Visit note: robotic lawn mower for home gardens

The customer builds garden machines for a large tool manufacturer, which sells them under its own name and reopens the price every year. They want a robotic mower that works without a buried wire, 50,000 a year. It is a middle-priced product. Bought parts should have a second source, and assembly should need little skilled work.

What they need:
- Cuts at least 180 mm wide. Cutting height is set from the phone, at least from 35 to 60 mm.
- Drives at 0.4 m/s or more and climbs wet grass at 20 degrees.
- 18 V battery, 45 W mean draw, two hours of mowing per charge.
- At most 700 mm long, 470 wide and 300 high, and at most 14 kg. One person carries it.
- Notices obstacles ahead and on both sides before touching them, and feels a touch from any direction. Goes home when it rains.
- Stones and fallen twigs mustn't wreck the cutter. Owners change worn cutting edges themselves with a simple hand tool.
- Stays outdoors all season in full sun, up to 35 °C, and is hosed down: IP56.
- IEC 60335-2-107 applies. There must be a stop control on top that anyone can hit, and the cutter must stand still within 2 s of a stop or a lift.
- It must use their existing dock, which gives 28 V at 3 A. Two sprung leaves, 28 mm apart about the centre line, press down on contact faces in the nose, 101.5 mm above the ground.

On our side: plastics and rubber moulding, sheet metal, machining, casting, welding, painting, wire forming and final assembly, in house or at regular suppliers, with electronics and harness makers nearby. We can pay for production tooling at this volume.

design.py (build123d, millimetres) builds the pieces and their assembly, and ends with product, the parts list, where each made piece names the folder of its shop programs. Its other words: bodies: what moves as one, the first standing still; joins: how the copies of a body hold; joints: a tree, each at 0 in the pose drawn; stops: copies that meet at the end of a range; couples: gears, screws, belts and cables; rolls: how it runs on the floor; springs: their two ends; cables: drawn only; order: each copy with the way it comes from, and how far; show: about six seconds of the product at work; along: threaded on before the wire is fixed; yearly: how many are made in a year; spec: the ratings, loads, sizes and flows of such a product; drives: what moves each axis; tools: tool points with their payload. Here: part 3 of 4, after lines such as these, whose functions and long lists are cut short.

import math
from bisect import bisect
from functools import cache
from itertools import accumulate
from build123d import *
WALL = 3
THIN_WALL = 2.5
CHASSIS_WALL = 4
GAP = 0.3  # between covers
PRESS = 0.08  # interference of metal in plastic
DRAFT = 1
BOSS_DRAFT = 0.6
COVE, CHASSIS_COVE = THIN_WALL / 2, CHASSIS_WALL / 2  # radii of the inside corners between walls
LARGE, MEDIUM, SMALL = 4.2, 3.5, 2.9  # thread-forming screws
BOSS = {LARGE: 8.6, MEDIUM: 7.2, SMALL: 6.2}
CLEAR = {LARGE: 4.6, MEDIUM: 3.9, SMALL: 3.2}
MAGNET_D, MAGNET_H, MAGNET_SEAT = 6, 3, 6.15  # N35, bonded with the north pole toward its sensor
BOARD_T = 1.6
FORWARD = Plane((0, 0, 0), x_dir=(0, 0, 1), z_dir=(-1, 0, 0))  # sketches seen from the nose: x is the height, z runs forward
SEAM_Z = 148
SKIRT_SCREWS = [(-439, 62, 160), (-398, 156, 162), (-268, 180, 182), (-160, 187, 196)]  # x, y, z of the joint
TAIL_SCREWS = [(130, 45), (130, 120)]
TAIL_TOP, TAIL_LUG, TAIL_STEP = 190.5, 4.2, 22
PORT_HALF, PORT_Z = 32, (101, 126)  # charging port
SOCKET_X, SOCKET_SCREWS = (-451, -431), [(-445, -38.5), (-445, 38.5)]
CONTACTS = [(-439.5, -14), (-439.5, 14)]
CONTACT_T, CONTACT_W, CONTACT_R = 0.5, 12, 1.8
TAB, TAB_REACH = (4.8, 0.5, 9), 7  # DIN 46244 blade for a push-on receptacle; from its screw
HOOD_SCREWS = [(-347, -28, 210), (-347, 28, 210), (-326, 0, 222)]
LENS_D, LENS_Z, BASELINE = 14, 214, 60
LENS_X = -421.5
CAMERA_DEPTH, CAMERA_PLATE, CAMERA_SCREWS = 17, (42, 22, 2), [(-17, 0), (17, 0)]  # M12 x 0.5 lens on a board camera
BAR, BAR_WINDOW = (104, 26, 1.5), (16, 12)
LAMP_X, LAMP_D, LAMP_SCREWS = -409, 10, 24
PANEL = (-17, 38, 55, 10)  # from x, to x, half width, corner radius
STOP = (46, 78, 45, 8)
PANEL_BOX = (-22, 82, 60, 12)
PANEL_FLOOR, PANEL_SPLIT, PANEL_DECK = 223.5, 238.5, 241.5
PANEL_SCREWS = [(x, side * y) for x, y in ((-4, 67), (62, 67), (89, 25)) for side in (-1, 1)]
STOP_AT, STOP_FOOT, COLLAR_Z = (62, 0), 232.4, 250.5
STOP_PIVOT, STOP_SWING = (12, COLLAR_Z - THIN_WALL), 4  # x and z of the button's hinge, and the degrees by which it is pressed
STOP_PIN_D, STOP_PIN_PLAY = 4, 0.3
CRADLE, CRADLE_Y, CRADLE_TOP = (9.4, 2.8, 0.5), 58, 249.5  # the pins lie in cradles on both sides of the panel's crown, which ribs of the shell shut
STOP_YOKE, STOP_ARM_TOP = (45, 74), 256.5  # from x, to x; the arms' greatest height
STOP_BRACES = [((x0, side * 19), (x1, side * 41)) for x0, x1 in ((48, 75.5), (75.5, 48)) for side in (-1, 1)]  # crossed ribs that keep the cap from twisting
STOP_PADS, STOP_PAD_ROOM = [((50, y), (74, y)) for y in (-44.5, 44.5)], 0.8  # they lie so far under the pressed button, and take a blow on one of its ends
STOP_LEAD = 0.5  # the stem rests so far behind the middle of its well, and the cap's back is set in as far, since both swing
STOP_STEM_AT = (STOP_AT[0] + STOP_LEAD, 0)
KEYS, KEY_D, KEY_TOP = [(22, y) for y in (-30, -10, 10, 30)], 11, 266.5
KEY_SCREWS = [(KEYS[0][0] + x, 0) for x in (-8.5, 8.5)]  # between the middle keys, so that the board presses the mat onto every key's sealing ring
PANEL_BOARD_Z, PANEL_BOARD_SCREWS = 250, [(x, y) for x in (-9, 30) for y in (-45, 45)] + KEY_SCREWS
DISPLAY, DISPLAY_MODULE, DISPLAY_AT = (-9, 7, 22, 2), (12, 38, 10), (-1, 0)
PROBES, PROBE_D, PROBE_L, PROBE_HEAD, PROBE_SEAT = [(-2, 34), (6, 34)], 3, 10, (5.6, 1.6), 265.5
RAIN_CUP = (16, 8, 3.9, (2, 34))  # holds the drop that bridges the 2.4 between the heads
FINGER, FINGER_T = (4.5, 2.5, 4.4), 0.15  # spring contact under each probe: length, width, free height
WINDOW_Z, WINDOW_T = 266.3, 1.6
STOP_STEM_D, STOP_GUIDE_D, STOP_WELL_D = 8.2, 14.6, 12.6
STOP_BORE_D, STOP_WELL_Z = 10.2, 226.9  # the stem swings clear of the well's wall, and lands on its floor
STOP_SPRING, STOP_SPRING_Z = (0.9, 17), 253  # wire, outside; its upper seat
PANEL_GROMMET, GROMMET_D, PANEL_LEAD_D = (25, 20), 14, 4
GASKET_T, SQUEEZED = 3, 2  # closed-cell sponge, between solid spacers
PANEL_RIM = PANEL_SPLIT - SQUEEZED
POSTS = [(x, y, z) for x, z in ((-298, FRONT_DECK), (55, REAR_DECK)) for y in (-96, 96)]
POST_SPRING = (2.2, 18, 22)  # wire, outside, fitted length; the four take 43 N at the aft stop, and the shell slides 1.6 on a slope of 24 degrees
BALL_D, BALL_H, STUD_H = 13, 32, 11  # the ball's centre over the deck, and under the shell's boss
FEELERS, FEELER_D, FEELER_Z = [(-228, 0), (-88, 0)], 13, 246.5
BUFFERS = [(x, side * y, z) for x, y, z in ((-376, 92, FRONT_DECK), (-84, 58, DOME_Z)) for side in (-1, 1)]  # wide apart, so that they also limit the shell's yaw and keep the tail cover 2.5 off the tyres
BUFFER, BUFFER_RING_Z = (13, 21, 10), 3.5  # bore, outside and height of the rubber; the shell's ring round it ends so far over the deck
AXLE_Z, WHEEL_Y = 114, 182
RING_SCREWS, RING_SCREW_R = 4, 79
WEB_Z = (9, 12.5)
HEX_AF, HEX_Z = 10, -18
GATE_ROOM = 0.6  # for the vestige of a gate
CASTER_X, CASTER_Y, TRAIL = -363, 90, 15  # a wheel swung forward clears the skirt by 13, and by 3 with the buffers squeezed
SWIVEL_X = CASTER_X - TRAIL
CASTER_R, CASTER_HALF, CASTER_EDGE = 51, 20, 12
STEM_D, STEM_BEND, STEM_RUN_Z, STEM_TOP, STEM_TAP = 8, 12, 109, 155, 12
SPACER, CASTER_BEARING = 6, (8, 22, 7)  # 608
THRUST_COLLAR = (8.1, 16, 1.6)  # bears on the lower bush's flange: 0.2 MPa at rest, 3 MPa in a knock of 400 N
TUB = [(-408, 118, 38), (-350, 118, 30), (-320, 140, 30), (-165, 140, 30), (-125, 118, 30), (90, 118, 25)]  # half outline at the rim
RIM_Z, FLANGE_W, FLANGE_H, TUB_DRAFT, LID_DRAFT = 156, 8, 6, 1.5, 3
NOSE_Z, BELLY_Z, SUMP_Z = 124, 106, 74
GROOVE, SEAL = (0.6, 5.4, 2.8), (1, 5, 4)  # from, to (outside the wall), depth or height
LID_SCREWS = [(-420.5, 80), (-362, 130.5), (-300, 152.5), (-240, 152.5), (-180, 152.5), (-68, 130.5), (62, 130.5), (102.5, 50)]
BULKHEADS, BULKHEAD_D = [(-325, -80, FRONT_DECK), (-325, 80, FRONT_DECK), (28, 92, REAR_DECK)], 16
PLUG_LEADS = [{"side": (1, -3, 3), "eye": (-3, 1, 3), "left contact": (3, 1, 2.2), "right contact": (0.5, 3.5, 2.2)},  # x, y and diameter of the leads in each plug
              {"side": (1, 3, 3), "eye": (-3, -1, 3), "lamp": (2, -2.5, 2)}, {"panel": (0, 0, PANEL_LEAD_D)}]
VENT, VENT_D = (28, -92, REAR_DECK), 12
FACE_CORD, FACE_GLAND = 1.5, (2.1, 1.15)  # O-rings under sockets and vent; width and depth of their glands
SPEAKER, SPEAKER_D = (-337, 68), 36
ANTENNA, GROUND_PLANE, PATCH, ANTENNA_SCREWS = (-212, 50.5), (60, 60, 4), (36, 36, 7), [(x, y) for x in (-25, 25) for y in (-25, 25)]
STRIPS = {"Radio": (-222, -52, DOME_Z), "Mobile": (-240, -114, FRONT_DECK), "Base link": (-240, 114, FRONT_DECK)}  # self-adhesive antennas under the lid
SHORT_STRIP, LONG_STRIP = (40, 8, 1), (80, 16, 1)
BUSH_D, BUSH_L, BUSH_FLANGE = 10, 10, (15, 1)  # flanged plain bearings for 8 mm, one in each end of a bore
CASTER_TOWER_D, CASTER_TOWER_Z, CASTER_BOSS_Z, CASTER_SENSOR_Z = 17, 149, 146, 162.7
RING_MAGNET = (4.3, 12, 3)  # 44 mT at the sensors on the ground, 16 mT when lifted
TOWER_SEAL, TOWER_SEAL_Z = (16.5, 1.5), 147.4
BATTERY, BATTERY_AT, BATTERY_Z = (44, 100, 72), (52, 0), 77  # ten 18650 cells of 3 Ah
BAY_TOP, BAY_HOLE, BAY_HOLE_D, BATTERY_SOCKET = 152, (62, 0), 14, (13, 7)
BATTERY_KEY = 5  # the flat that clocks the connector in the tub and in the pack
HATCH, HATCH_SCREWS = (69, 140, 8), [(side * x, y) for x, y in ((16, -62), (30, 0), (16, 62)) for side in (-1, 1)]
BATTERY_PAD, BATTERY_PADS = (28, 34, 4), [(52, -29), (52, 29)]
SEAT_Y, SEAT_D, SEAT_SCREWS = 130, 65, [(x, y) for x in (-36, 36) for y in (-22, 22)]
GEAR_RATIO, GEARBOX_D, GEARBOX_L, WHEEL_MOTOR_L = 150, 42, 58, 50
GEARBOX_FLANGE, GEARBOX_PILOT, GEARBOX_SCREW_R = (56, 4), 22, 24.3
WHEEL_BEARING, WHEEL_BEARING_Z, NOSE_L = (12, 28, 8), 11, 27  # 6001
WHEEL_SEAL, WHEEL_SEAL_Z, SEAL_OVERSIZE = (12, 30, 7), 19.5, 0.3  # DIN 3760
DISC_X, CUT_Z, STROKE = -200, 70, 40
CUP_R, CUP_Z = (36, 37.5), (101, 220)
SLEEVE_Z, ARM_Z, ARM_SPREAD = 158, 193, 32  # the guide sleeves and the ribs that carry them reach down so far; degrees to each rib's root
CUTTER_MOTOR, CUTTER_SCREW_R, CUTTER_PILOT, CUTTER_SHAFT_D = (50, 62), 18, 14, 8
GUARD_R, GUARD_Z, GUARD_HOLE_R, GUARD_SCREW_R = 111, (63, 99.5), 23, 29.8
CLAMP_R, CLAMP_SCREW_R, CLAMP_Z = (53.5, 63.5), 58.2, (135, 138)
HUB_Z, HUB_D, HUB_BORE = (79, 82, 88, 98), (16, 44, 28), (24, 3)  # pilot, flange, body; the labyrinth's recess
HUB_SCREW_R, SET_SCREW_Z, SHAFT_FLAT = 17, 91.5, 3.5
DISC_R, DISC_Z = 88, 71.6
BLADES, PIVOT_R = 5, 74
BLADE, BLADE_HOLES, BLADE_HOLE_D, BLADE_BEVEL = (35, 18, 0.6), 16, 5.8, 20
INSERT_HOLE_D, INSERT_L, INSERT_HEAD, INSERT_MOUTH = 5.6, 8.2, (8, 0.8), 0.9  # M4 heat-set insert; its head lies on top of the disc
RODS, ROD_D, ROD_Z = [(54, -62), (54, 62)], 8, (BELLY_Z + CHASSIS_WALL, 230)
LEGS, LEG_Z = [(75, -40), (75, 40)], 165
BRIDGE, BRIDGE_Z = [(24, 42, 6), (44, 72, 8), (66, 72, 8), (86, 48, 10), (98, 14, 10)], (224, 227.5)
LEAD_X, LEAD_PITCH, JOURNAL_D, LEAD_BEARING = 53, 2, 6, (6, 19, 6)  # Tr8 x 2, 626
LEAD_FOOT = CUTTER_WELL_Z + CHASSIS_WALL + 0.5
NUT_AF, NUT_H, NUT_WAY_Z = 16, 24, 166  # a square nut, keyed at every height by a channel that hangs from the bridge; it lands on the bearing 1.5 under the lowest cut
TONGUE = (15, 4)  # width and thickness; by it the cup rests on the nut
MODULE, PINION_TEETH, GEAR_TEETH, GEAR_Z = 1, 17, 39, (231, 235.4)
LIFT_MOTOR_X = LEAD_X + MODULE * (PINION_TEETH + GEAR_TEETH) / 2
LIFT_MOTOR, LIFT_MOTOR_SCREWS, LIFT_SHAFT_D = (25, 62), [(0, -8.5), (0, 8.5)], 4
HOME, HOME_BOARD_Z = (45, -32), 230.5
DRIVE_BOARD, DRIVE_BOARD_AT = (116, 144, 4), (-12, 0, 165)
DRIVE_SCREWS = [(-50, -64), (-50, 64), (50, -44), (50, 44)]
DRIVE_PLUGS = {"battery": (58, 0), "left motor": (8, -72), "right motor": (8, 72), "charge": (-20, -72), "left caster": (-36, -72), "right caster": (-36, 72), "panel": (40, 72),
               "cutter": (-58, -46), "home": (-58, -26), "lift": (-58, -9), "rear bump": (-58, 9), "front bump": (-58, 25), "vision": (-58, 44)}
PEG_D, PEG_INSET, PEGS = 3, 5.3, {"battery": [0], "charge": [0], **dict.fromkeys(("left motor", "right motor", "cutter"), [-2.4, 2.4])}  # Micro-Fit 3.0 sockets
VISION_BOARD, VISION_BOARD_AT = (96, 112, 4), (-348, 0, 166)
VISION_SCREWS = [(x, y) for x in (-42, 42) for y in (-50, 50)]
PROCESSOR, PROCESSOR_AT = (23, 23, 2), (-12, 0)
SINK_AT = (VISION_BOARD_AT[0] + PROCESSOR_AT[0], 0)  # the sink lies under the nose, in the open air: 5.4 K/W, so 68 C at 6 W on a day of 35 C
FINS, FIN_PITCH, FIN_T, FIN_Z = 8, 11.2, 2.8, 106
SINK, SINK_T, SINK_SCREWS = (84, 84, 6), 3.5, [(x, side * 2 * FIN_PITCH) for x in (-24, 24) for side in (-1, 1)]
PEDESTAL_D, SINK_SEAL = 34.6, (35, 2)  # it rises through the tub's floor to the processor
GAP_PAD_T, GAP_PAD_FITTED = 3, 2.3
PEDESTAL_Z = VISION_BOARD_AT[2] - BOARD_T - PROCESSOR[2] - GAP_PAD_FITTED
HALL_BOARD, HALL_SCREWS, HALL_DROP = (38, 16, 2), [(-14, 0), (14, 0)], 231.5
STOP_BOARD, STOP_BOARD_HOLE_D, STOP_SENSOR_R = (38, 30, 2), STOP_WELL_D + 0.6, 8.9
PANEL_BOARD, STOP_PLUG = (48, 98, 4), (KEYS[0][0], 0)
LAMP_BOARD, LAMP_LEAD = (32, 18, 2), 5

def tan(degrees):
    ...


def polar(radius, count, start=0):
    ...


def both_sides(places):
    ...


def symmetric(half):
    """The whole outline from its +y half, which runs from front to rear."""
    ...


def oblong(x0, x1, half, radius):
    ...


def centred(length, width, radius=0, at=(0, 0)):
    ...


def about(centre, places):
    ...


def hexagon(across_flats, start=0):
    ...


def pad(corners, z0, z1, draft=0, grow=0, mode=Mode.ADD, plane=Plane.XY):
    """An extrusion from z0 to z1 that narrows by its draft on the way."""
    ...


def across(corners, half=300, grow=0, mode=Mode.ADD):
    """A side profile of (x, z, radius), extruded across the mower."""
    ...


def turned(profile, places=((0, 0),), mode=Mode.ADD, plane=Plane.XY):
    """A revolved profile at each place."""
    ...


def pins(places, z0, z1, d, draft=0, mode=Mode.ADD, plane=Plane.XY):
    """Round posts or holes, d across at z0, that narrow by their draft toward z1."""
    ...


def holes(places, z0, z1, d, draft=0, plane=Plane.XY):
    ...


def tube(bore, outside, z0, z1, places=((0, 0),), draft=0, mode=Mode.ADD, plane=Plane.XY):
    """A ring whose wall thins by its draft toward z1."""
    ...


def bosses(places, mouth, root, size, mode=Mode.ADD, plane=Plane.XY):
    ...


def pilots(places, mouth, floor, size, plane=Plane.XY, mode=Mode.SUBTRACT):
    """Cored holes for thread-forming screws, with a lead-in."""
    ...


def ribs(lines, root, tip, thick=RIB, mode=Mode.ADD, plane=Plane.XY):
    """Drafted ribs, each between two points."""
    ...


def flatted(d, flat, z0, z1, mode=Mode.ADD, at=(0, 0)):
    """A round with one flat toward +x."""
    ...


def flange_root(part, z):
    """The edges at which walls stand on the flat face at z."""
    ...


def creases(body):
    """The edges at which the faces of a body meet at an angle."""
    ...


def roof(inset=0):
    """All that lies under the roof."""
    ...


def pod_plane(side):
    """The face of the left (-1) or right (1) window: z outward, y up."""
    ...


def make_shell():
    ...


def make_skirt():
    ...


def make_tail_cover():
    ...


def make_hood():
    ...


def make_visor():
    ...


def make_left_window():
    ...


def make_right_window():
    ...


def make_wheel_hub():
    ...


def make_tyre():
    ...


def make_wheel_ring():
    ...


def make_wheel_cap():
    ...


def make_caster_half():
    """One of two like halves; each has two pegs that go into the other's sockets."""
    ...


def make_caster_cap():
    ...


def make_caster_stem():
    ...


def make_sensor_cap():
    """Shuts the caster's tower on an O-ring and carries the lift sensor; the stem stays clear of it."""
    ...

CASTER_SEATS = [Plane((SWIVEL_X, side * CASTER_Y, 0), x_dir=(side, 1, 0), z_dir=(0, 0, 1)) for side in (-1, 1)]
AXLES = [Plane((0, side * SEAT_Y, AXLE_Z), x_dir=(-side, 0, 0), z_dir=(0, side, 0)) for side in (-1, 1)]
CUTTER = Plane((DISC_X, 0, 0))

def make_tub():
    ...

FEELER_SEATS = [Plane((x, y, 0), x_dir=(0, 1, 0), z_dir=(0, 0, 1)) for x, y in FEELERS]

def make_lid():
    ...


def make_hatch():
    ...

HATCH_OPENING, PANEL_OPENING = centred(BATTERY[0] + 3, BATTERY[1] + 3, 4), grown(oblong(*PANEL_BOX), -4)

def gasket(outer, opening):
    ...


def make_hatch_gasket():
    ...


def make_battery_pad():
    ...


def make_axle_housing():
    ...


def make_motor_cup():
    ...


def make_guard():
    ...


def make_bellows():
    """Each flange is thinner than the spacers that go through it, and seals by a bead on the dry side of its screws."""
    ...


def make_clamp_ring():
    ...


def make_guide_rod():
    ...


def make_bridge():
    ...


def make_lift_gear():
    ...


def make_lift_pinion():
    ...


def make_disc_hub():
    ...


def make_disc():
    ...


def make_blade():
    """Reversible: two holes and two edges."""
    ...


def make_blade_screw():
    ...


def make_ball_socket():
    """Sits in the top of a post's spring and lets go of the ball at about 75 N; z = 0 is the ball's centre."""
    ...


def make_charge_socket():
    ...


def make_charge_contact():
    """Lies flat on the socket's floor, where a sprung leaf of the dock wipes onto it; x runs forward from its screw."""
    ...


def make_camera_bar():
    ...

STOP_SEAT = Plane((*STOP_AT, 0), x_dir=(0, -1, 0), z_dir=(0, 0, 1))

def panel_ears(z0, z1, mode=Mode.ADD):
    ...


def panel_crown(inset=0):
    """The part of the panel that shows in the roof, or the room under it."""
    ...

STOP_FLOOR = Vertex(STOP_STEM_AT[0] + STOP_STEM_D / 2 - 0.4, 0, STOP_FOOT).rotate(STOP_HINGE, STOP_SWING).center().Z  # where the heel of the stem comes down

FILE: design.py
def stop_seats():
    """The cradles of the stop button's hinge, and the pads under its ends."""
    (x, z), r = STOP_PIVOT, (STOP_PIN_D + STOP_PIN_PLAY) / 2
    slot = [(r - r * tan(DRAFT), z - r, r - 0.2), (r + tan(DRAFT), z + 1, 0), (r + 0.6, CRADLE_TOP + 0.1, 0)]
    with BuildPart() as rests:
        ribs(STOP_PADS, PANEL_DECK - 1, z)
        split(bisect_by=Plane((x, 0, z - STOP_PAD_ROOM), z_dir=(tan(STOP_SWING), 0, 1)), keep=Keep.BOTTOM)
        for y in (-CRADLE_Y, CRADLE_Y):
            pad(centred(*CRADLE, (x, y)), PANEL_DECK - 1, CRADLE_TOP, BOSS_DRAFT)
        across([(x + u, *rest) for u, *rest in slot] + [(x - u, *rest) for u, *rest in slot[::-1]], mode=Mode.SUBTRACT)
    return rests.part


@cache
def make_panel():
    top = PANEL_BOARD_Z + BOARD_T
    with BuildPart() as room:
        add(panel_crown(THIN_WALL))
        fillet(creases(room.part).filter_by_position(Axis.Z, top, 275), COVE)
        bosses(PANEL_BOARD_SCREWS, top, 275, SMALL, Mode.SUBTRACT)
        tube(KEY_D + 2.6, KEY_D + 5.6, top + 1.1, 275, KEYS, -BOSS_DRAFT, Mode.SUBTRACT)
        pins(PROBES, PROBE_SEAT - 6, PROBE_SEAT - 1, PROBE_D + 3.6, -BOSS_DRAFT, Mode.SUBTRACT)
        pad(centred(*RAIN_CUP), PROBE_SEAT - 2.2, 275, -DRAFT, 2, Mode.SUBTRACT)
        pad(oblong(*DISPLAY), WINDOW_Z - 1.6, 275, -DRAFT, 1.2, Mode.SUBTRACT)
    with BuildPart() as panel:
        pad(oblong(*PANEL_BOX), PANEL_SPLIT, PANEL_DECK, DRAFT)
        panel_ears(PANEL_SPLIT, PANEL_DECK)
        add(panel_crown())
        fillet(flange_root(panel.part, PANEL_DECK), COVE)
        add(room.part, mode=Mode.SUBTRACT)
        holes(PANEL_SCREWS, PANEL_SPLIT, PANEL_DECK, CLEAR[MEDIUM])
        holes(KEYS, 260, 275, KEY_D + 0.5)
        pad(oblong(*DISPLAY), WINDOW_Z, 272, -DRAFT, 0.1, Mode.SUBTRACT)
        pad(oblong(DISPLAY[0] / 2, DISPLAY[1] + GATE_ROOM, 3, 0.5), WINDOW_Z, 272, -DRAFT, mode=Mode.SUBTRACT)  # for the window's gate
        pad(oblong(*DISPLAY), WINDOW_Z - 3, WINDOW_Z, grow=-1.6, mode=Mode.SUBTRACT)
        pad(centred(*RAIN_CUP), PROBE_SEAT, 272, -10, mode=Mode.SUBTRACT)
        holes(PROBES, PROBE_SEAT - 6, PROBE_SEAT, PROBE_D + 0.15)
        pilots(PANEL_BOARD_SCREWS, top, top + 10, SMALL)
        pins([STOP_AT], PANEL_DECK - 1, COLLAR_Z - 2, STOP_GUIDE_D, BOSS_DRAFT)
        pins([STOP_AT], PANEL_SPLIT, STOP_WELL_Z, STOP_WELL_D, BOSS_DRAFT)
        holes([STOP_AT], STOP_FLOOR, COLLAR_Z, STOP_BORE_D, -BOSS_DRAFT)
        add(stop_seats())
        bosses(HALL_SCREWS, PANEL_SPLIT + 10.5, PANEL_DECK - 1, SMALL, plane=STOP_SEAT)
        pilots(HALL_SCREWS, PANEL_SPLIT, PANEL_SPLIT + 8.7, SMALL, STOP_SEAT)
    return panel.part


@cache
def make_panel_housing():
    rim, (x0, x1, half, _), pillars = PANEL_RIM, PANEL_BOX, PANEL_SCREWS[:4]
    with BuildPart() as housing:
        pad(oblong(*PANEL_BOX), rim, PANEL_FLOOR, 2)
        panel_ears(rim, rim - WALL)
        ribs([((x, -half - 2), (x, half + 2)) for x in range(x0 + 41, x1 - 30, 9)], rim, PANEL_FLOOR + 4)
        ribs([((x, -y + 4.5), (x, y - 4.5)) for x, y in pillars[1::2]], rim - 1, PANEL_FLOOR + 2)
        tube(7.4, 10.4, rim - WALL, PANEL_FLOOR + 1, pillars, DRAFT)
        with BuildPart(mode=Mode.SUBTRACT) as room:
            pad(oblong(*PANEL_BOX), rim, PANEL_FLOOR + THIN_WALL, 2, -WALL)
            fillet(room.faces().sort_by(Axis.Z)[0].edges(), COVE)
        pins(PANEL_SCREWS, rim, PANEL_SPLIT, BOSS[MEDIUM] + 1, 3)
        holes(PANEL_SCREWS, rim - WALL, PANEL_SPLIT, CLEAR[MEDIUM])
        holes([PANEL_GROMMET], PANEL_FLOOR, PANEL_FLOOR + WALL, GROMMET_D)
    return housing.part


def make_panel_gasket():
    return gasket(oblong(*PANEL_BOX), PANEL_OPENING)


def make_keypad():
    low, r = PANEL_BOARD_Z + BOARD_T, KEY_D / 2
    (x, first), (_, last) = KEYS[0], KEYS[-1]
    with BuildPart() as keypad:
        pad(centred(KEY_D + 7, last - first + KEY_D + 7, 5, (x, 0)), low, low + 1.4)
        holes(KEYS, low, low + 1.4, KEY_D + 1.4)
        holes(KEY_SCREWS, low, low + 1.4, BOSS[SMALL] + 0.6)
        turned([(0, low + 2.7), (1.6, low + 2.7), (1.8, KEY_TOP - 3), (r - 1.8, KEY_TOP - 3), (r - 1.5, low + 2.8), (r - 0.5, low + 2.8), (r + 0.7, low + 1), (r + 1.2, low + 1), (r + 1.2, low + 1.4), (r, low + 3.4), (r - 0.1, KEY_TOP, 1), (0, KEY_TOP)], KEYS)
    return keypad.part


def make_display_window():
    with BuildPart() as window:
        pad(oblong(*DISPLAY), WINDOW_Z, WINDOW_Z + WINDOW_T, -DRAFT)
    return window.part


def stop_body(inset=0):
    with BuildPart() as body:
        pad(oblong(STOP[0], STOP[1] - STOP_LEAD, *STOP[2:]), COLLAR_Z - THIN_WALL - inset, 270, DRAFT, -0.25 - inset)
        add(roof().moved(Pos(0, 0, 0.6 - inset)), mode=Mode.INTERSECT)
    return body.part


def stop_arms():
    """A yoke that passes under the shell's collar, and two arms that reach forward to the hinge pins."""
    (x, z), r, inside = STOP_PIVOT, STOP_PIN_D / 2, CRADLE_Y + CRADLE[1] / 2 + STOP_PIN_PLAY
    middle, nose, tail, tip = inside + THIN_WALL / 2, x - r - 1, STOP_YOKE[1] + 1, CRADLE_Y - CRADLE[1] / 2 - STOP_PIN_PLAY
    with BuildPart() as arms:
        ribs([((nose, y), (tail, y)) for y in (-middle, middle)], z, STOP_ARM_TOP + 1, THIN_WALL)
        across([(nose - 1, z), (tail + 1, z), (tail + 1, COLLAR_Z + 1.5), (STOP_YOKE[0], STOP_ARM_TOP), (nose - 1, COLLAR_Z + 2)], mode=Mode.INTERSECT)
        pad(oblong(*STOP_YOKE, middle, 0), z, COLLAR_Z, 2)
        fillet(arms.edges().filter_by(Axis.X).filter_by_position(Axis.Z, COLLAR_Z - 0.1, COLLAR_Z + 0.1), COVE)
        for way in (-1, 1):
            turned([(0, tip), (r - 0.4, tip), (r, tip + 0.4), (r, middle), (0, middle)], plane=Plane((x, 0, z), x_dir=(0, 0, 1), z_dir=(0, way, 0)))
    return arms.part


@cache
def make_stop_button():
    """At rest its magnet, north up, stands between the Hall switches and gives them 10 mT, which means run; pressed it gives 1 mT, and no field means stop."""
    foot, outside, r = STOP_FOOT, STOP_SPRING[1], STOP_STEM_D / 2
    with BuildPart() as room:
        add(stop_body(THIN_WALL))
        fillet(creases(room.part).filter_by_position(Axis.Z, COLLAR_Z, 270), COVE)
        pins([STOP_STEM_AT], foot + 1, 270, STOP_STEM_D, -BOSS_DRAFT, Mode.SUBTRACT)
        ribs(zip(about(STOP_STEM_AT, polar(r - 0.3, 4, 45)), about(STOP_STEM_AT, polar(outside / 2 + 2, 4, 45))), 262, STOP_SPRING_Z, 1.8, Mode.SUBTRACT)
        ribs(STOP_BRACES, 262, COLLAR_Z - 2, 1.6, Mode.SUBTRACT)
    with BuildPart() as button:
        add(stop_body())
        pad(oblong(*STOP), COLLAR_Z - THIN_WALL, COLLAR_Z, 2, 1.8)
        add(stop_arms())
        add(room.part, mode=Mode.SUBTRACT)
        turned([(0, foot), (r - 0.4, foot), (r, foot + 1), (r + (COLLAR_Z - foot - 1) * tan(BOSS_DRAFT), COLLAR_Z), (0, COLLAR_Z)], [STOP_STEM_AT])
        turned([(0, foot), (MAGNET_SEAT / 2, foot), (MAGNET_SEAT / 2, foot + MAGNET_H), (2.5, foot + MAGNET_H), (2.25, STOP_SPRING_Z + 4), (0, STOP_SPRING_Z + 4)], [STOP_STEM_AT], Mode.SUBTRACT)
    return button.part


def rain_probe_profile():
    (head, high), r = PROBE_HEAD, PROBE_D / 2
    return [(0, -PROBE_L), (r - 0.3, -PROBE_L), (r, 0.5 - PROBE_L), (r, 0), (head / 2, 0), (head / 2, high - 0.7), (head / 2 - 0.9, high), (0, high)]


def make_rain_probe():
    with BuildPart() as probe:
        turned(rain_probe_profile())
    return probe.part


def coil(wire, outside, length):
    with BuildPart() as spring:
        tube(outside - 2 * wire, outside, 0, length)
    return spring.part


def make_stop_spring():
    return coil(*STOP_SPRING, STOP_SPRING_Z - PANEL_DECK)


def make_post_spring():
    return coil(*POST_SPRING)


# ======== Boards and heat sink

PANEL_BOARD_AT = ((PANEL[0] + PANEL[1]) / 2, 0, PANEL_BOARD_Z)
PANEL_BOARD_HOLES = about((-PANEL_BOARD_AT[0], 0), PANEL_BOARD_SCREWS)
LAMP_HOLES = polar(LAMP_SCREWS / 2, 2)


def on_edge(size, at, out=0, along=0):
    """A point ahead of a socket's mouth, which lies on the edge of its board."""
    x, y = at
    return Vector(x + along, y + math.copysign(1, y) * out) if abs(y) == size[1] / 2 else Vector(x + math.copysign(1, x) * out, y + along)


def board(size, screws, pegs=()):
    with BuildPart() as bare:
        pad(centred(*size), 0, BOARD_T)
        holes(screws, 0, BOARD_T, CLEAR[SMALL])
        if pegs:
            holes(pegs, 0, BOARD_T, PEG_D)
    return bare.part


def make_drive_board():
    return board(DRIVE_BOARD, DRIVE_SCREWS, [on_edge(DRIVE_BOARD, DRIVE_PLUGS[name], -PEG_INSET, along) for name, row in PEGS.items() for along in row])


def make_vision_board():
    return board(VISION_BOARD, VISION_SCREWS)


def make_panel_board():
    return board(PANEL_BOARD, PANEL_BOARD_HOLES)


def make_hall_board():
    return board(HALL_BOARD, HALL_SCREWS)


def make_position_board():
    return board(HALL_BOARD, HALL_SCREWS)


def make_stop_board():
    with BuildPart() as bare:
        add(board(STOP_BOARD, HALL_SCREWS))
        holes([(0, 0)], 0, BOARD_T, STOP_BOARD_HOLE_D)
    return bare.part


def make_lamp_board():
    return board(LAMP_BOARD, LAMP_HOLES)


@cache
def make_heat_sink():
    """Die-cast: a finned plate with a hollow pedestal."""
    under, r, half = NOSE_Z - SINK_T, PEDESTAL_D / 2, SINK[0] / 2 - 2
    lean = (PEDESTAL_Z - NOSE_Z) * tan(1.7)
    with BuildPart() as sink:
        pad(centred(*SINK), NOSE_Z, under, 1.5)
        for k in range(FINS):
            y = (k - (FINS - 1) / 2) * FIN_PITCH
            pad(centred(2 * half - 8 * (k in (0, FINS - 1)), FIN_T, 1.2, (0, y)), under, FIN_Z, 2)
        fillet([edge for wire in sink.faces().filter_by(Plane.XY).filter_by_position(Axis.Z, under - 0.1, under + 0.1)[0].inner_wires() for edge in wire.edges()], 0.6)
        turned([(0, under), (r + 2, under), (r + 2, NOSE_Z), (r, NOSE_Z, 0.6), (r - lean, PEDESTAL_Z, 0.8), (0, PEDESTAL_Z)])
        turned([(0, FIN_Z), (r - WALL + 0.6, FIN_Z), (r - WALL - lean, PEDESTAL_Z - CHASSIS_WALL, 2), (0, PEDESTAL_Z - CHASSIS_WALL)], mode=Mode.SUBTRACT)
        holes(SINK_SCREWS, under, NOSE_Z, CLEAR[MEDIUM] + 0.3, 2)
    return sink.part


# ======== Bought parts

def revolved(profile):
    with BuildPart() as part:
        turned(profile)
    return part.part


def ring(bore, outside, width, z=0):
    return revolved([(bore / 2, z), (outside / 2, z), (outside / 2, z + width), (bore / 2, z + width)])


def block(length, width, high, radius=0):
    with BuildPart() as part:
        pad(centred(length, width, radius), 0, high)
    return part.part


@cache
def tapping_screw(d, length):
    head, high = 0.95 * d, 0.83 * d
    with BuildPart() as screw:
        turned([(0, -length), (0.1 * d, -length), (d / 2, 0.8 * d - length), (d / 2, 0), (head, 0), (head, 0.55 * high), (0.65 * head, high), (0, high)])
        for size in ((d, d / 4), (d / 4, d)):
            pad(centred(*size), high, high / 2, mode=Mode.SUBTRACT)
    return screw.part


@cache
def button_screw(d, length):
    head, high = {3: 2.85, 4: 3.8, 6: 5.25}[d], 0.55 * d
    with BuildPart() as screw:
        turned([(0, -length), (0.39 * d, -length), (d / 2, 0.12 * d - length), (d / 2, 0), (head, 0), (head, 0.15 * high), (0.8 * head, 0.6 * high), (0.42 * d, high), (0, high)])
        pad(hexagon(0.63 * d), high, 0.35 * high, mode=Mode.SUBTRACT)
    return screw.part


def make_set_screw():
    with BuildPart() as screw:
        turned([(0, -10), (1.55, -10), (2, -9.5), (2, 0), (0, 0)])
        pad(hexagon(2), 0, -2, mode=Mode.SUBTRACT)
    return screw.part


def make_blade_insert():
    """z = 0 is the underside of the disc. The knurl is 6.3 across and melts into the boss; it is drawn at its root"""
    r, (head, thick) = (INSERT_HOLE_D + PRESS) / 2, INSERT_HEAD
    return revolved([(2.2, 0), (r, 0), (r, INSERT_L), (head / 2, INSERT_L), (head / 2, INSERT_L + thick), (2, INSERT_L + thick), (2, INSERT_MOUTH), (2.2, INSERT_MOUTH)])


def bearing_rings(bore, outside, width):
    between = bore + 0.32 * (outside - bore)
    return ring(bore, between, width), ring(between + 0.1, outside, width)


def lip_seal(bore, outside, width):
    a, b = bore / 2, (outside + SEAL_OVERSIZE) / 2
    return revolved([(a, 1), (a + 1.2, 0.4), (a + 1.4, width - 1.5), (b - 1.3, width - 1.5), (b - 1.3, 0), (b, 0), (b, width), (a + 0.6, width), (a + 0.6, 2.2), (a, 1.6)])


def o_ring(bore, cord):
    with BuildPart() as part:
        Torus((bore + cord) / 2, cord / 2)
    return part.part


def make_chassis_seal():
    low = RIM_Z - GROOVE[2]
    with BuildPart() as seal:
        pad(symmetric(TUB), low, low + SEAL[2], grow=SEAL[1])
        pad(symmetric(TUB), low, low + SEAL[2], grow=SEAL[0], mode=Mode.SUBTRACT)
    return seal.part


def make_bush():
    bore, r, length, (flange, thick) = ROD_D / 2 + 0.04, BUSH_D / 2, BUSH_L, BUSH_FLANGE
    return revolved([(bore, thick), (flange / 2, thick), (flange / 2, 0), (r, 0), (r, thick - length + 0.4), (r - 0.3, thick - length), (bore, thick - length)])


def make_grommet():
    r, bore = GROMMET_D / 2, PANEL_LEAD_D / 2
    return revolved([(bore, 1.5), (r + 2, 1.5), (r + 2, 0), (r, 0), (r, -THIN_WALL), (r + 0.9, -THIN_WALL), (r, -THIN_WALL - 1.5), (bore, -THIN_WALL - 1.5)])


def face_gland(r):
    wide, deep = FACE_GLAND
    return [(r, deep), (r + wide, deep), (r + wide, 0)]


def make_lid_socket():
    r = BULKHEAD_D / 2
    return revolved([(r - 2, -8), (r, -8), *face_gland(r), (r + 3.2, 0), (r + 3.2, 2), (r, 2), (r, 8), (r - 2, 8)])


def make_socket_nut():
    with BuildPart() as nut:
        pad(hexagon(BULKHEAD_D + 3), 0, 3)
        holes([(0, 0)], 0, 3, BULKHEAD_D)
    return nut.part


def shell_plug(k):
    r = BULKHEAD_D / 2
    with BuildPart() as plug:
        turned([(r, 2), (r + 2, 2), (r + 2, 11), (r, 12), (r - 0.5, 16), (0, 16), (0, 8), (r, 8)])
        for x, y, d in PLUG_LEADS[k].values():
            holes([(x, y)], 8, 16, d + 0.05)
    return plug.part


def make_battery():
    with BuildPart() as pack:
        pad(centred(*BATTERY[:2], 4), 0, BATTERY[2])
        flatted(BATTERY_SOCKET[0], BATTERY_KEY + 0.2, BATTERY[2] - BATTERY_SOCKET[1], BATTERY[2], Mode.SUBTRACT, (BAY_HOLE[0] - BATTERY_AT[0], 0))
    return pack.part


def make_battery_plug():
    """z = 0 is the ceiling of the bay; the pack's socket slides onto its nose."""
    r, nose, tip = BAY_HOLE_D / 2 - 0.05, BATTERY_SOCKET[0] / 2 - 0.2, BATTERY_Z + BATTERY[2] - BATTERY_SOCKET[1] - BAY_TOP + 0.5
    with BuildPart() as plug:
        turned([(3, tip), (nose - 1, tip), (nose, tip + 1.5), (nose, -2.5), (r + 0.45, 0), (r, 0), (r, CHASSIS_WALL), (r + 2, CHASSIS_WALL), (r + 2, CHASSIS_WALL + 1.5), (3, CHASSIS_WALL + 1.5)])
        pad(oblong(BATTERY_KEY, r + 2, r, 0), tip, CHASSIS_WALL, mode=Mode.SUBTRACT)
    return plug.part


def make_ball_stud():
    """The origin lies on the collar's face; a straight driver goes into the socket in the ball."""
    with BuildPart() as stud:
        turned([(0, 10), (0.8, 10), (LARGE / 2, 8), (LARGE / 2, 0), (5, 0), (5, -2), (3.2, -2), (3.2, -STUD_H), (0, -STUD_H)])
        with Locations((0, 0, -STUD_H)):
            Sphere(BALL_D / 2)
        pad(hexagon(4), -STUD_H - BALL_D / 2, -STUD_H - 1, mode=Mode.SUBTRACT)
    return stud.part


def make_gearbox_case():
    """Ring gear and flange; z = 0 is the flange's face."""
    r, (flange, thick) = GEARBOX_D / 2, GEARBOX_FLANGE
    with BuildPart() as case:
        turned([(6.05, 2), (GEARBOX_PILOT / 2, 2), (GEARBOX_PILOT / 2, 0), (flange / 2, 0), (flange / 2, -thick), (r, -thick), (r, -GEARBOX_L), (6, -GEARBOX_L), (6, 3 - GEARBOX_L), (r - 3, 3 - GEARBOX_L), (r - 3, -10), (6.05, -10)])
        holes(polar(GEARBOX_SCREW_R, 4, 45), -thick, 0, CLEAR[SMALL])
    return case.part


def make_gearbox_output():
    """Planet stages and output shaft."""
    r, hexagon_z, end = GEARBOX_D / 2 - 3.5, WHEEL_Y + HEX_Z - SEAT_Y - 2, WHEEL_Y + WEB_Z[0] - SEAT_Y
    with BuildPart() as output:
        turned([(0, hexagon_z), (5.6, hexagon_z), (6, hexagon_z - 1), (6, -10.1), (r, -10.1), (r, 3.1 - GEARBOX_L), (4.5, 3.1 - GEARBOX_L), (4.5, 13 - GEARBOX_L), (0, 13 - GEARBOX_L)])
        pad(hexagon(HEX_AF), hexagon_z - 1, end)
        holes([(0, 0)], end, end - 16, 6)
    return output.part


def stator(d, length, shaft, face=0):
    """Case and windings of a brushless motor that lies under z = face, with the room for its rotor."""
    r = d / 2
    return [(shaft / 2 + 0.05, face), (r, face), (r, face - length + 1), (r - 1, face - length), (0, face - length), (0, face - length + 3), (shaft / 2 + 0.05, face - length + 3), (shaft / 2 + 0.05, face - length + 11),
            (r / 2 + 0.5, face - length + 11), (r / 2 + 0.5, face - 8), (shaft / 2 + 0.05, face - 8)]


def rotor(d, length, shaft, face=0):
    """The part of a rotor's profile that lies inside its motor."""
    return [(shaft / 2, face - 8.1), (d / 4, face - 8.1), (d / 4, face - length + 11.1), (shaft / 2, face - length + 11.1), (shaft / 2, face - length + 3.5), (0, face - length + 3.5)]


def make_wheel_stator():
    return revolved(stator(GEARBOX_D, WHEEL_MOTOR_L, 5, -GEARBOX_L))


def make_wheel_rotor():
    """With the sun pinion on its shaft."""
    return revolved([(0, 12 - GEARBOX_L), (4, 12 - GEARBOX_L), (4, 2 - GEARBOX_L), (2.5, 2 - GEARBOX_L), *rotor(GEARBOX_D, WHEEL_MOTOR_L, 5, -GEARBOX_L)])


def make_cutter_stator():
    """z = 0 is the mounting face, and the shaft points to +z."""
    with BuildPart() as motor:
        turned(stator(*CUTTER_MOTOR, CUTTER_SHAFT_D))
        tube(CUTTER_SHAFT_D + 0.1, CUTTER_PILOT, 0, 2)
        holes(polar(CUTTER_SCREW_R, 4), 0, -7, 4)
    return motor.part


CUTTER_SHAFT_L = CUP_Z[0] + WALL - HUB_Z[0]


def make_cutter_rotor():
    r = CUTTER_SHAFT_D / 2
    with BuildPart() as motor:
        turned([(0, CUTTER_SHAFT_L), (r - 0.4, CUTTER_SHAFT_L), (r, CUTTER_SHAFT_L - 0.4), *rotor(*CUTTER_MOTOR, CUTTER_SHAFT_D)])
        pad(oblong(SHAFT_FLAT, r + 1, r, 0), 9.5, CUTTER_SHAFT_L, mode=Mode.SUBTRACT)
        holes([(0, 0)], CUTTER_SHAFT_L, CUTTER_SHAFT_L - 9.5, 4)
    return motor.part


def make_lift_motor():
    d, length = LIFT_MOTOR
    with BuildPart() as motor:
        turned([(2.05, 2.5), (3.5, 2.5), (3.5, 0), (d / 2, 0), (d / 2, -21), (d / 2 - 0.3, -21), (d / 2 - 0.3, 10 - length), (d / 2 - 1.5, 10 - length), (d / 2 - 1.5, -length), (0, -length), (0, -12), (5, -12), (5, -8), (2.05, -8)])
        holes(LIFT_MOTOR_SCREWS, 0, -6, 3)
    return motor.part


def make_lift_motor_shaft():
    with BuildPart() as shaft:
        turned([(0, 4), (LIFT_SHAFT_D / 2, 4), (LIFT_SHAFT_D / 2, -8.1), (4.5, -8.1), (4.5, -11.9), (0, -11.9)])
        flatted(LIFT_SHAFT_D, LIFT_SHAFT_D / 2 - 0.5, 4, GEAR_Z[1] - BRIDGE_Z[0])
    return shaft.part


def make_lead_screw():
    r, low, high = JOURNAL_D / 2, LEAD_FOOT + LEAD_BEARING[2], BRIDGE_Z[0] - 0.2
    with BuildPart() as screw:
        turned([(0, LEAD_FOOT + 0.2), (r, LEAD_FOOT + 0.2), (r, low), (4, low), (4, high), (r, high), (r, BRIDGE_Z[1] + 0.3), (0, BRIDGE_Z[1] + 0.3)])
        flatted(JOURNAL_D, r - 0.5, BRIDGE_Z[1], GEAR_Z[1])
    return screw.part


def make_lead_nut():
    with BuildPart() as nut:
        pad(centred(NUT_AF, NUT_AF, 1), 0, -NUT_H)
        holes([(0, 0)], 0, -NUT_H, 8.1)
    return nut.part


def make_camera():
    """z = 0 is the front of the lens."""
    with BuildPart() as camera:
        turned([(0, -0.3), (3.5, -0.8), (5, -1.5), (5.6, 0), (LENS_D / 2, 0), (LENS_D / 2, -6), (6, -6), (6, -10), (0, -10)])
        pad(centred(15, 15, 2), -10, -CAMERA_DEPTH)
        pad(centred(*CAMERA_PLATE[:2], 3), -CAMERA_DEPTH, -CAMERA_DEPTH - CAMERA_PLATE[2])
        pad(centred(12, 6), -CAMERA_DEPTH, -CAMERA_DEPTH - 6)
        holes(CAMERA_SCREWS, -CAMERA_DEPTH, -CAMERA_DEPTH - CAMERA_PLATE[2], CLEAR[SMALL])
    return camera.part


def make_antenna():
    """z = 0 is the top of its ground plane."""
    with BuildPart() as antenna:
        pad(centred(*GROUND_PLANE), 0, -BOARD_T)
        pad(centred(*PATCH[:2], 3), 0, PATCH[2])
        holes(ANTENNA_SCREWS, 0, -BOARD_T, CLEAR[SMALL])
    return antenna.part


def make_contact_tab():
    """Lies under a contact's screw, and stands up at +x."""
    wide, thick, high = TAB
    with BuildPart() as tab:
        across([(-wide / 2 - 0.6, 0), (TAB_REACH + thick, 0, 2 * thick), (TAB_REACH + thick, high), (TAB_REACH, high), (TAB_REACH, thick, thick), (-wide / 2 - 0.6, thick)], wide / 2)
        holes([(0, 0)], 0, thick, CLEAR[SMALL])
    return tab.part


def make_probe_contact():
    """Drawn at its free height; the probe presses it down by 0.5."""
    (length, width, high), t = FINGER, FINGER_T
    front, back = -length / 2, length / 2
    with BuildPart() as finger:
        across([(front, 0), (back, 0, 1.2), (back, high, 1.2), (front + 1, high), (front + 1, high - t), (back - t, high - t, 1.2 - t), (back - t, t, 1.2 - t), (front, t)], width / 2)
    return finger.part


def make_speaker():
    r = SPEAKER_D / 2
    return revolved([(0, 2), (r - 3, 0.8), (r - 3, 0), (r, 0), (r, 4), (10, 6), (10, 10), (0, 10)])


def make_vent():
    r = VENT_D / 2 - 0.05
    return revolved([(0, 4), (r + 1.5, 4), (r + 3, 2.5), (r + 3, 0), *face_gland(r)[::-1], (r, -CHASSIS_WALL), (r + 0.45, -CHASSIS_WALL), (r - 0.35, -7), (r - 1.15, -7), (r - 1.15, 1), (0, 1)])


# ======== Assembly

FLIP = Rot(180, 0, 0)
UNDER_LID = Pos(0, 0, -CHASSIS_WALL) * FLIP
WHEELS = [axle.offset(WHEEL_Y - SEAT_Y).location for axle in AXLES]
DRIVES = [axle.location for axle in AXLES]
CASTERS = [Pos(SWIVEL_X, side * CASTER_Y, 0) for side in (-1, 1)]
CASTER_WHEELS = [caster * Pos(TRAIL, 0, CASTER_R) * Rot(90, 0, 0) for caster in CASTERS]
PODS = [pod_plane(side).location for side in (-1, 1)]
AHEAD = Plane((0, 0, LENS_Z), x_dir=(0, 1, 0), z_dir=(-1, 0, 0)).location
CAMERAS = [AHEAD * Pos(side * BASELINE / 2, 0, -LENS_X) for side in (-1, 1)] + PODS
SPINDLE = CUTTER.location
CUTTER_FACE = SPINDLE * Pos(0, 0, CUP_Z[0] + WALL) * FLIP
LIFT_FACE = SPINDLE * Pos(LIFT_MOTOR_X, 0, BRIDGE_Z[0])
PIVOTS = [SPINDLE * Rot(0, 0, 360 * k / BLADES) * Pos(PIVOT_R, 0, 0) for k in range(BLADES)]

HALLS = [*(seat.location * Pos(0, 0, CASTER_SENSOR_Z) for seat in CASTER_SEATS), SPINDLE * Pos(*HOME, HOME_BOARD_Z),
         *(seat.location * Pos(0, 0, HALL_DROP - BOARD_T) for seat in FEELER_SEATS), STOP_SEAT.location * Pos(0, 0, PANEL_SPLIT) * Rot(0, 180, 0)]
VISION = Pos(*VISION_BOARD_AT) * FLIP
LAMP = FORWARD.location * Pos(LENS_Z, 0, -LAMP_X - BOARD_T)
CHARGING = [Pos(x, y, PORT_Z[0]) * Rot(0, 0, 180) for x, y in CONTACTS]
TABS = [Pos(x, y, PORT_Z[0] + CONTACT_T) * Rot(0, 0, math.copysign(90, y)) for x, y in CONTACTS]


def from_above(places, z=0, frames=(Location(),)):
    return [frame * Pos(p[0], p[1], z + sum(p[2:])) for frame in frames for p in places]


def from_below(places, z=0, frames=(Location(),)):
    return [place * FLIP for place in from_above(places, z, frames)]


if __name__ == "__main__":
    centre = [(0, 0)]
    wheel_bearing, caster_bearing, lead_bearing = (bearing_rings(*size) for size in (WHEEL_BEARING, CASTER_BEARING, LEAD_BEARING))
    caster_seats = [wheel * turn * Pos(0, 0, SPACER / 2) for wheel in CASTER_WHEELS for turn in (Location(), FLIP)]
    large, medium, small = (lambda length, d=d: tapping_screw(d, length) for d in (LARGE, MEDIUM, SMALL))
    magnet, washer = revolved([(0, 0), (MAGNET_D / 2, 0), (MAGNET_D / 2, MAGNET_H), (0, MAGNET_H)]), ring(4.3, 12, 1)

    def placed(places, piece):
        return [place * piece for place in places]

    assembly = Compound(children=[
        make_tub(),  # Tub-1
        make_lid(),  # Lid-1
        make_chassis_seal(),  # Chassis seal-1
        *placed(from_above(both_sides(LID_SCREWS), RIM_Z + CHASSIS_WALL), large(16)),  # Lid screw
        *placed(from_above(BULKHEADS), make_lid_socket()),  # Lid socket
        *placed(from_below(BULKHEADS, -CHASSIS_WALL), make_socket_nut()),  # Socket nut
        Pos(*BULKHEADS[0]) * shell_plug(0),  # Left plug-1
        Pos(*BULKHEADS[1]) * shell_plug(1),  # Right plug-1
        Pos(*BULKHEADS[2]) * shell_plug(2),  # Panel plug-1
        Pos(*STRIPS["Radio"]) * UNDER_LID * block(*SHORT_STRIP),  # Radio antenna-1
        Pos(*STRIPS["Mobile"]) * UNDER_LID * block(*LONG_STRIP),  # Mobile antenna-1
        Pos(*STRIPS["Base link"]) * UNDER_LID * block(*LONG_STRIP),  # Base link antenna-1
        Pos(*BAY_HOLE, BAY_TOP) * make_battery_plug(),  # Battery plug-1
        Pos(*VENT) * make_vent(),  # Vent-1
        Pos(*VENT) * Pos(0, 0, FACE_GLAND[1] / 2) * o_ring(VENT_D, FACE_CORD),  # Vent O-ring-1
        *placed(from_above(BULKHEADS, FACE_GLAND[1] / 2), o_ring(BULKHEAD_D, FACE_CORD)),  # Socket O-ring
        Pos(*SPEAKER, NOSE_Z + CHASSIS_WALL) * make_speaker(),  # Speaker-1
        Pos(*ANTENNA, HALL_DROP) * make_antenna(),  # Antenna-1
        *placed(from_below(about(ANTENNA, ANTENNA_SCREWS), HALL_DROP - BOARD_T), small(9.5)),  # Antenna screw
        Pos(*BATTERY_AT, BATTERY_Z) * make_battery(),  # Battery-1
        *placed(from_below(BATTERY_PADS, BAY_TOP), make_battery_pad()),  # Battery pad
        Pos(*BATTERY_AT) * make_hatch(),  # Hatch-1
        Pos(*BATTERY_AT, SUMP_Z - (GASKET_T + SQUEEZED) / 2) * make_hatch_gasket(),  # Hatch gasket-1
        *placed(from_below(about(BATTERY_AT, HATCH_SCREWS), SUMP_Z - SQUEEZED - WALL), medium(13)),  # Hatch screw
        Pos(*DRIVE_BOARD_AT) * make_drive_board(),  # Drive board-1
        *placed(from_above(DRIVE_SCREWS, BOARD_T, [Pos(*DRIVE_BOARD_AT)]), small(9.5)),  # Drive board screw
        VISION * make_vision_board(),  # Vision board-1
        *placed(from_above(VISION_SCREWS, BOARD_T, [VISION]), small(9.5)),  # Vision board screw
        VISION * Pos(*PROCESSOR_AT, BOARD_T) * block(*PROCESSOR),  # Processor-1
        Pos(*SINK_AT) * make_heat_sink(),  # Heat sink-1
        Pos(*SINK_AT, PEDESTAL_Z) * block(*PROCESSOR[:2], GAP_PAD_T),  # Gap pad-1
        Pos(*SINK_AT, NOSE_Z + 0.375 * SINK_SEAL[1]) * o_ring(*SINK_SEAL),  # Sink O-ring-1
        *placed(from_below(about(SINK_AT, SINK_SCREWS), NOSE_Z - SINK_T), medium(13)),  # Sink screw
        *placed(HALLS[:2], make_hall_board()),  # Hall board
        HALLS[5] * make_stop_board(),  # Stop board-1
        *placed(HALLS[2:5], make_position_board()),  # Position board
        *placed(from_above(HALL_SCREWS, BOARD_T, HALLS[:2]), small(25)),  # Sensor cap screw
        *placed(from_above(HALL_SCREWS, BOARD_T, HALLS[2:3]) + from_below(HALL_SCREWS, 0, HALLS[3:5]) + from_above(HALL_SCREWS, BOARD_T, HALLS[5:]), small(9.5)),  # Sensor screw

        *placed(DRIVES, make_axle_housing()),  # Axle housing
        *placed(from_above(SEAT_SCREWS, CHASSIS_WALL, DRIVES), large(16)),  # Axle screw
        *placed(from_above(centre, -0.75, DRIVES), o_ring(GEARBOX_FLANGE[0], 2)),  # Axle O-ring
        *placed(from_above(centre, WHEEL_BEARING_Z, DRIVES), wheel_bearing[0]),  # Wheel bearing inner
        *placed(from_above(centre, WHEEL_BEARING_Z, DRIVES), wheel_bearing[1]),  # Wheel bearing outer
        *placed(from_above(centre, WHEEL_SEAL_Z, DRIVES), lip_seal(*WHEEL_SEAL)),  # Wheel seal
        *placed(DRIVES, make_gearbox_case()),  # Gearbox case
        *placed(DRIVES, make_gearbox_output()),  # Gearbox output
        *placed(DRIVES, make_wheel_stator()),  # Wheel stator
        *placed(DRIVES, make_wheel_rotor()),  # Wheel rotor
        *placed(from_below(polar(GEARBOX_SCREW_R, 4, 45), -GEARBOX_FLANGE[1], DRIVES), small(13)),  # Gearbox screw
        *placed(WHEELS, make_wheel_hub()),  # Wheel hub
        *placed(WHEELS, make_tyre()),  # Tyre
        *placed(WHEELS, make_wheel_ring()),  # Wheel ring
        *placed(WHEELS, make_wheel_cap()),  # Wheel cap
        *placed(from_below(polar(RING_SCREW_R, RING_SCREWS, 22.5), WEB_Z[0], WHEELS), medium(13)),  # Ring screw
        *placed(from_above(centre, WEB_Z[1], WHEELS), ring(6.4, 18, 1.6)),  # Wheel washer
        *placed(from_above(centre, WEB_Z[1] + 1.6, WHEELS), button_screw(6, 16)),  # Wheel screw

        *placed(CASTERS, make_caster_stem()),  # Caster stem
        *placed([wheel * turn for wheel in CASTER_WHEELS for turn in (Location(), FLIP)], make_caster_half()),  # Caster half
        *placed(CASTER_WHEELS, make_caster_cap()),  # Caster cap
        *placed(caster_seats, caster_bearing[0]),  # Caster bearing inner
        *placed(caster_seats, caster_bearing[1]),  # Caster bearing outer
        *placed([wheel * Pos(0, 0, -SPACER / 2 - k * (SPACER + CASTER_BEARING[2])) for wheel in CASTER_WHEELS for k in (1, 0)], ring(STEM_D - PRESS, 12, SPACER)),  # Caster spacer
        *placed(from_above(centre, SPACER / 2 + CASTER_BEARING[2], CASTER_WHEELS), washer),  # Caster washer
        *placed(from_above(centre, SPACER / 2 + CASTER_BEARING[2] + 1, CASTER_WHEELS), button_screw(4, 10)),  # Caster screw
        *placed(from_above(centre, CASTER_TOWER_Z, CASTERS) + from_below(centre, NOSE_Z, CASTERS), make_bush()),  # Caster bush
        *placed(from_below(centre, NOSE_Z - BUSH_FLANGE[1], CASTERS), ring(*THRUST_COLLAR)),  # Thrust collar
        *placed(from_above(centre, TOWER_SEAL_Z, CASTERS), o_ring(*TOWER_SEAL)),  # Tower O-ring
        *placed(from_above(centre, STEM_TOP, CASTERS), ring(*RING_MAGNET)),  # Caster magnet
        *placed(from_above(centre, STEM_TOP + RING_MAGNET[2], CASTERS), button_screw(4, 10)),  # Stem screw
        *placed([seat.location for seat in CASTER_SEATS], make_sensor_cap()),  # Sensor cap

        SPINDLE * make_motor_cup(),  # Motor cup-1
        *placed(from_above(RODS, CUP_Z[1], [SPINDLE]) + from_below(RODS, SLEEVE_Z, [SPINDLE]), make_bush()),  # Guide bush
        SPINDLE * Pos(*HOME, CUP_Z[1] - MAGNET_H) * magnet,  # Home magnet-1
        CUTTER_FACE * make_cutter_stator(),  # Cutter stator-1
        CUTTER_FACE * make_cutter_rotor(),  # Cutter rotor-1
        *placed(from_below(polar(CUTTER_SCREW_R, 4), CUP_Z[0], [SPINDLE]), ring(4.1, 7.2, 1)),  # Sealing washer
        *placed(from_below(polar(CUTTER_SCREW_R, 4), CUP_Z[0] - 1, [SPINDLE]), button_screw(4, 10)),  # Cutter motor screw
        SPINDLE * Pos(0, 0, CUP_Z[0]) * FLIP * lip_seal(CUTTER_SHAFT_D, 16, 5),  # Cutter seal-1
        SPINDLE * make_bellows(),  # Bellows-1
        SPINDLE * make_clamp_ring(),  # Clamp ring-1
        *placed(from_below(polar(CLAMP_SCREW_R, 4, 45), CLAMP_Z[0], [SPINDLE]), small(13)),  # Clamp screw
        SPINDLE * make_guard(),  # Guard-1
        *placed(from_below(polar(GUARD_SCREW_R, 4, 45), GUARD_Z[1] - WALL, [SPINDLE]), medium(13)),  # Guard screw
        SPINDLE * make_disc_hub(),  # Disc hub-1
        SPINDLE * Pos(SHAFT_FLAT + 10, 0, SET_SCREW_Z) * Rot(0, 90, 0) * make_set_screw(),  # Set screw-1
        SPINDLE * Pos(0, 0, HUB_Z[0] - 1) * washer,  # Hub washer-1
        SPINDLE * Pos(0, 0, HUB_Z[0] - 1) * FLIP * button_screw(4, 8),  # Hub screw-1
        SPINDLE * make_disc(),  # Disc-1
        *placed(from_below(polar(HUB_SCREW_R, 3, 60), HUB_Z[1] - WALL, [SPINDLE]), button_screw(4, 8)),  # Disc screw
        *placed(from_above(centre, DISC_Z, PIVOTS), make_blade_insert()),  # Blade insert
        *placed(from_above([(BLADE_HOLES / 2, 0)], CUT_Z, PIVOTS), make_blade()),  # Blade
        *placed(from_below(centre, CUT_Z, PIVOTS), make_blade_screw()),  # Blade screw

        *placed(from_above(RODS, 0, [SPINDLE]), make_guide_rod()),  # Guide rod
        SPINDLE * make_bridge(),  # Bridge-1
        *placed(from_above(LEGS, LEG_Z + WALL, [SPINDLE]), large(13)),  # Bridge screw
        SPINDLE * Pos(LEAD_X, 0, 0) * make_lead_screw(),  # Lead screw-1
        SPINDLE * Pos(LEAD_X, 0, CUP_Z[1] - TONGUE[1]) * make_lead_nut(),  # Lead nut-1
        SPINDLE * Pos(LEAD_X, 0, LEAD_FOOT) * lead_bearing[0],  # Lead bearing inner-1
        SPINDLE * Pos(LEAD_X, 0, LEAD_FOOT) * lead_bearing[1],  # Lead bearing outer-1
        SPINDLE * Pos(LEAD_X, 0, 0) * make_lift_gear(),  # Lift gear-1
        SPINDLE * Pos(LIFT_MOTOR_X, 0, 0) * make_lift_pinion(),  # Lift pinion-1
        LIFT_FACE * make_lift_motor(),  # Lift motor-1
        LIFT_FACE * make_lift_motor_shaft(),  # Lift motor shaft-1
        *placed(from_above(LIFT_MOTOR_SCREWS, BRIDGE_Z[1] - BRIDGE_Z[0], [LIFT_FACE]), button_screw(3, 8)),  # Lift motor screw

        *placed(from_above(POSTS), make_post_spring()),  # Post spring
        *placed(from_above(BUFFERS), ring(*BUFFER)),  # Buffer
        *placed(from_above(POSTS, BALL_H), make_ball_socket()),  # Ball socket
        *placed(from_above(POSTS, BALL_H + STUD_H), make_ball_stud()),  # Ball stud
        make_shell(),  # Shell-1
        *placed(from_above(FEELERS, FEELER_Z), magnet),  # Bump magnet
        make_skirt(),  # Skirt-1
        *placed(from_below(both_sides(SKIRT_SCREWS), -WALL), large(13)),  # Skirt screw
        make_tail_cover(),  # Tail cover-1
        *placed(from_below(both_sides(TAIL_SCREWS), TAIL_TOP - TAIL_LUG), large(38)),  # Tail screw
        make_charge_socket(),  # Charge socket-1
        *placed(from_above(SOCKET_SCREWS, SEAM_Z - GAP), medium(13)),  # Socket screw
        *placed(CHARGING, make_charge_contact()),  # Charge contact
        *placed(TABS, make_contact_tab()),  # Contact tab
        *placed(from_above(centre, CONTACT_T + TAB[1], CHARGING), small(9.5)),  # Contact screw
        make_hood(),  # Hood-1
        *placed(from_below(HOOD_SCREWS, -WALL), large(16)),  # Hood screw
        make_visor(),  # Visor-1
        AHEAD * Pos(0, 0, -LENS_X - CAMERA_DEPTH - CAMERA_PLATE[2] - BAR[2]) * make_camera_bar(),  # Camera bar-1
        *placed(CAMERAS, make_camera()),  # Camera
        *placed(from_below(CAMERA_SCREWS, -CAMERA_DEPTH - CAMERA_PLATE[2] - BAR[2], CAMERAS[:2]) + from_below(CAMERA_SCREWS, -CAMERA_DEPTH - CAMERA_PLATE[2], CAMERAS[2:]), small(9.5)),  # Camera screw
        LAMP * make_lamp_board(),  # Lamp board-1
        *placed(from_below(LAMP_HOLES, 0, [LAMP]), small(9.5)),  # Lamp screw
        AHEAD * Pos(0, 0, -LENS_X - 1.5) * revolved([(0, 0), (LAMP_D / 2 - 0.05, 0), (LAMP_D / 2 - 0.05, 3), (3, 4), (0, 4.4)]),  # Lamp lens-1
        PODS[0] * make_left_window(),  # Left window-1
        PODS[1] * make_right_window(),  # Right window-1

        make_panel(),  # Panel-1
        make_panel_housing(),  # Panel housing-1
        Pos(0, 0, (PANEL_SPLIT + PANEL_RIM - GASKET_T) / 2) * make_panel_gasket(),  # Panel gasket-1
        *placed(from_below(PANEL_SCREWS, PANEL_RIM - WALL), medium(16)),  # Panel screw
        Pos(*PANEL_GROMMET, PANEL_FLOOR) * FLIP * make_grommet(),  # Panel grommet-1
        Pos(*PANEL_BOARD_AT) * make_panel_board(),  # Panel board-1
        *placed(from_below(PANEL_BOARD_SCREWS, PANEL_BOARD_Z), small(9.5)),  # Panel board screw
        Pos(*DISPLAY_AT, PANEL_BOARD_Z + BOARD_T) * block(*DISPLAY_MODULE),  # Display-1
        make_display_window(),  # Display window-1
        make_keypad(),  # Keypad-1
        *placed(from_above(PROBES, PROBE_SEAT), make_rain_probe()),  # Rain probe
        *placed(from_above(PROBES, PANEL_BOARD_Z + BOARD_T), make_probe_contact()),  # Probe contact
        make_stop_button(),  # Stop button-1
        Pos(*STOP_AT, PANEL_DECK) * make_stop_spring(),  # Stop spring-1
        Pos(*STOP_STEM_AT, STOP_FOOT) * magnet,  # Stop magnet-1
    ])


# ======== Product

def copies(name, *numbers):
    """Copies by their numbers; two numbers are the first and the last."""
    return [f"{name}-{k}" for k in range(numbers[0], numbers[-1] + 1)] if numbers else [f"{name}-1"]


def one(*names, k=1):
    return [f"{name}-{k}" for name in names]


def made(folder, material, finish, **more):
    return {"folder": folder, "material": material, "finish": finish, **more}


def bought(name, finish, material, grams, **more):
    return {"bought": name, "finish": finish, "material": material, "grams": grams, **more}


def tapped(d, pitch, places, z0, z1):
    return [{"male": False, "d": d, "pitch": pitch, "from": [x, y, z0], "to": [x, y, z1]} for x, y in places]


def put(names, way=None, travel=40, **more):
    return {"put": names, **({"from": list(way), "travel": travel} if way else {}), **more}


def group(name, *steps):
    return {"group": name, "steps": list(steps)}


def hinge(name, on, at, axis, **more):
    return {"name": name, "type": "hinge", "on": on, "moves": name, "at": list(at), "axis": axis, **more}


def lead(d, finish, *stretches):
    """A cable of straight runs, in stretches (body, corner, corner, ...); it rounds each corner with a radius of 3.2 diameters."""
    corners = [(body, Vector(p)) for body, *places in stretches for p in places]
    ways = [(b - a).normalized() for (_, a), (_, b) in zip(corners, corners[1:])]
    through = [(*corners[0], ways[0])]
    for (body, corner), before, after in zip(corners[1:], ways, ways[1:]):
        reach = 3.2 * d * tan(before.get_angle(after) / 2)
        through += [(body, corner - before * reach, before), (body, corner + after * reach, after)]
    through.append((*corners[-1], ways[-1]))
    return {"d": d, "finish": finish, "through": [[body, [round(v, 2) for v in point], [round(v, 3) for v in way]] for body, point, way in through]}


UP, DOWN, AFT, FORE, LEFT, RIGHT = [0, 0, 1], [0, 0, -1], [1, 0, 0], [-1, 0, 0], [0, -1, 0], [0, 1, 0]
SIDES = [(1, "left", -1), (2, "right", 1)]
SILVER, GREY, DARK, BLACK, GLOSS = "#c9ccd6 plastic", "#4b4e57 plastic", "#2c2d31 plastic", "#1b1b1d plastic", "#0c0c0f plastic"
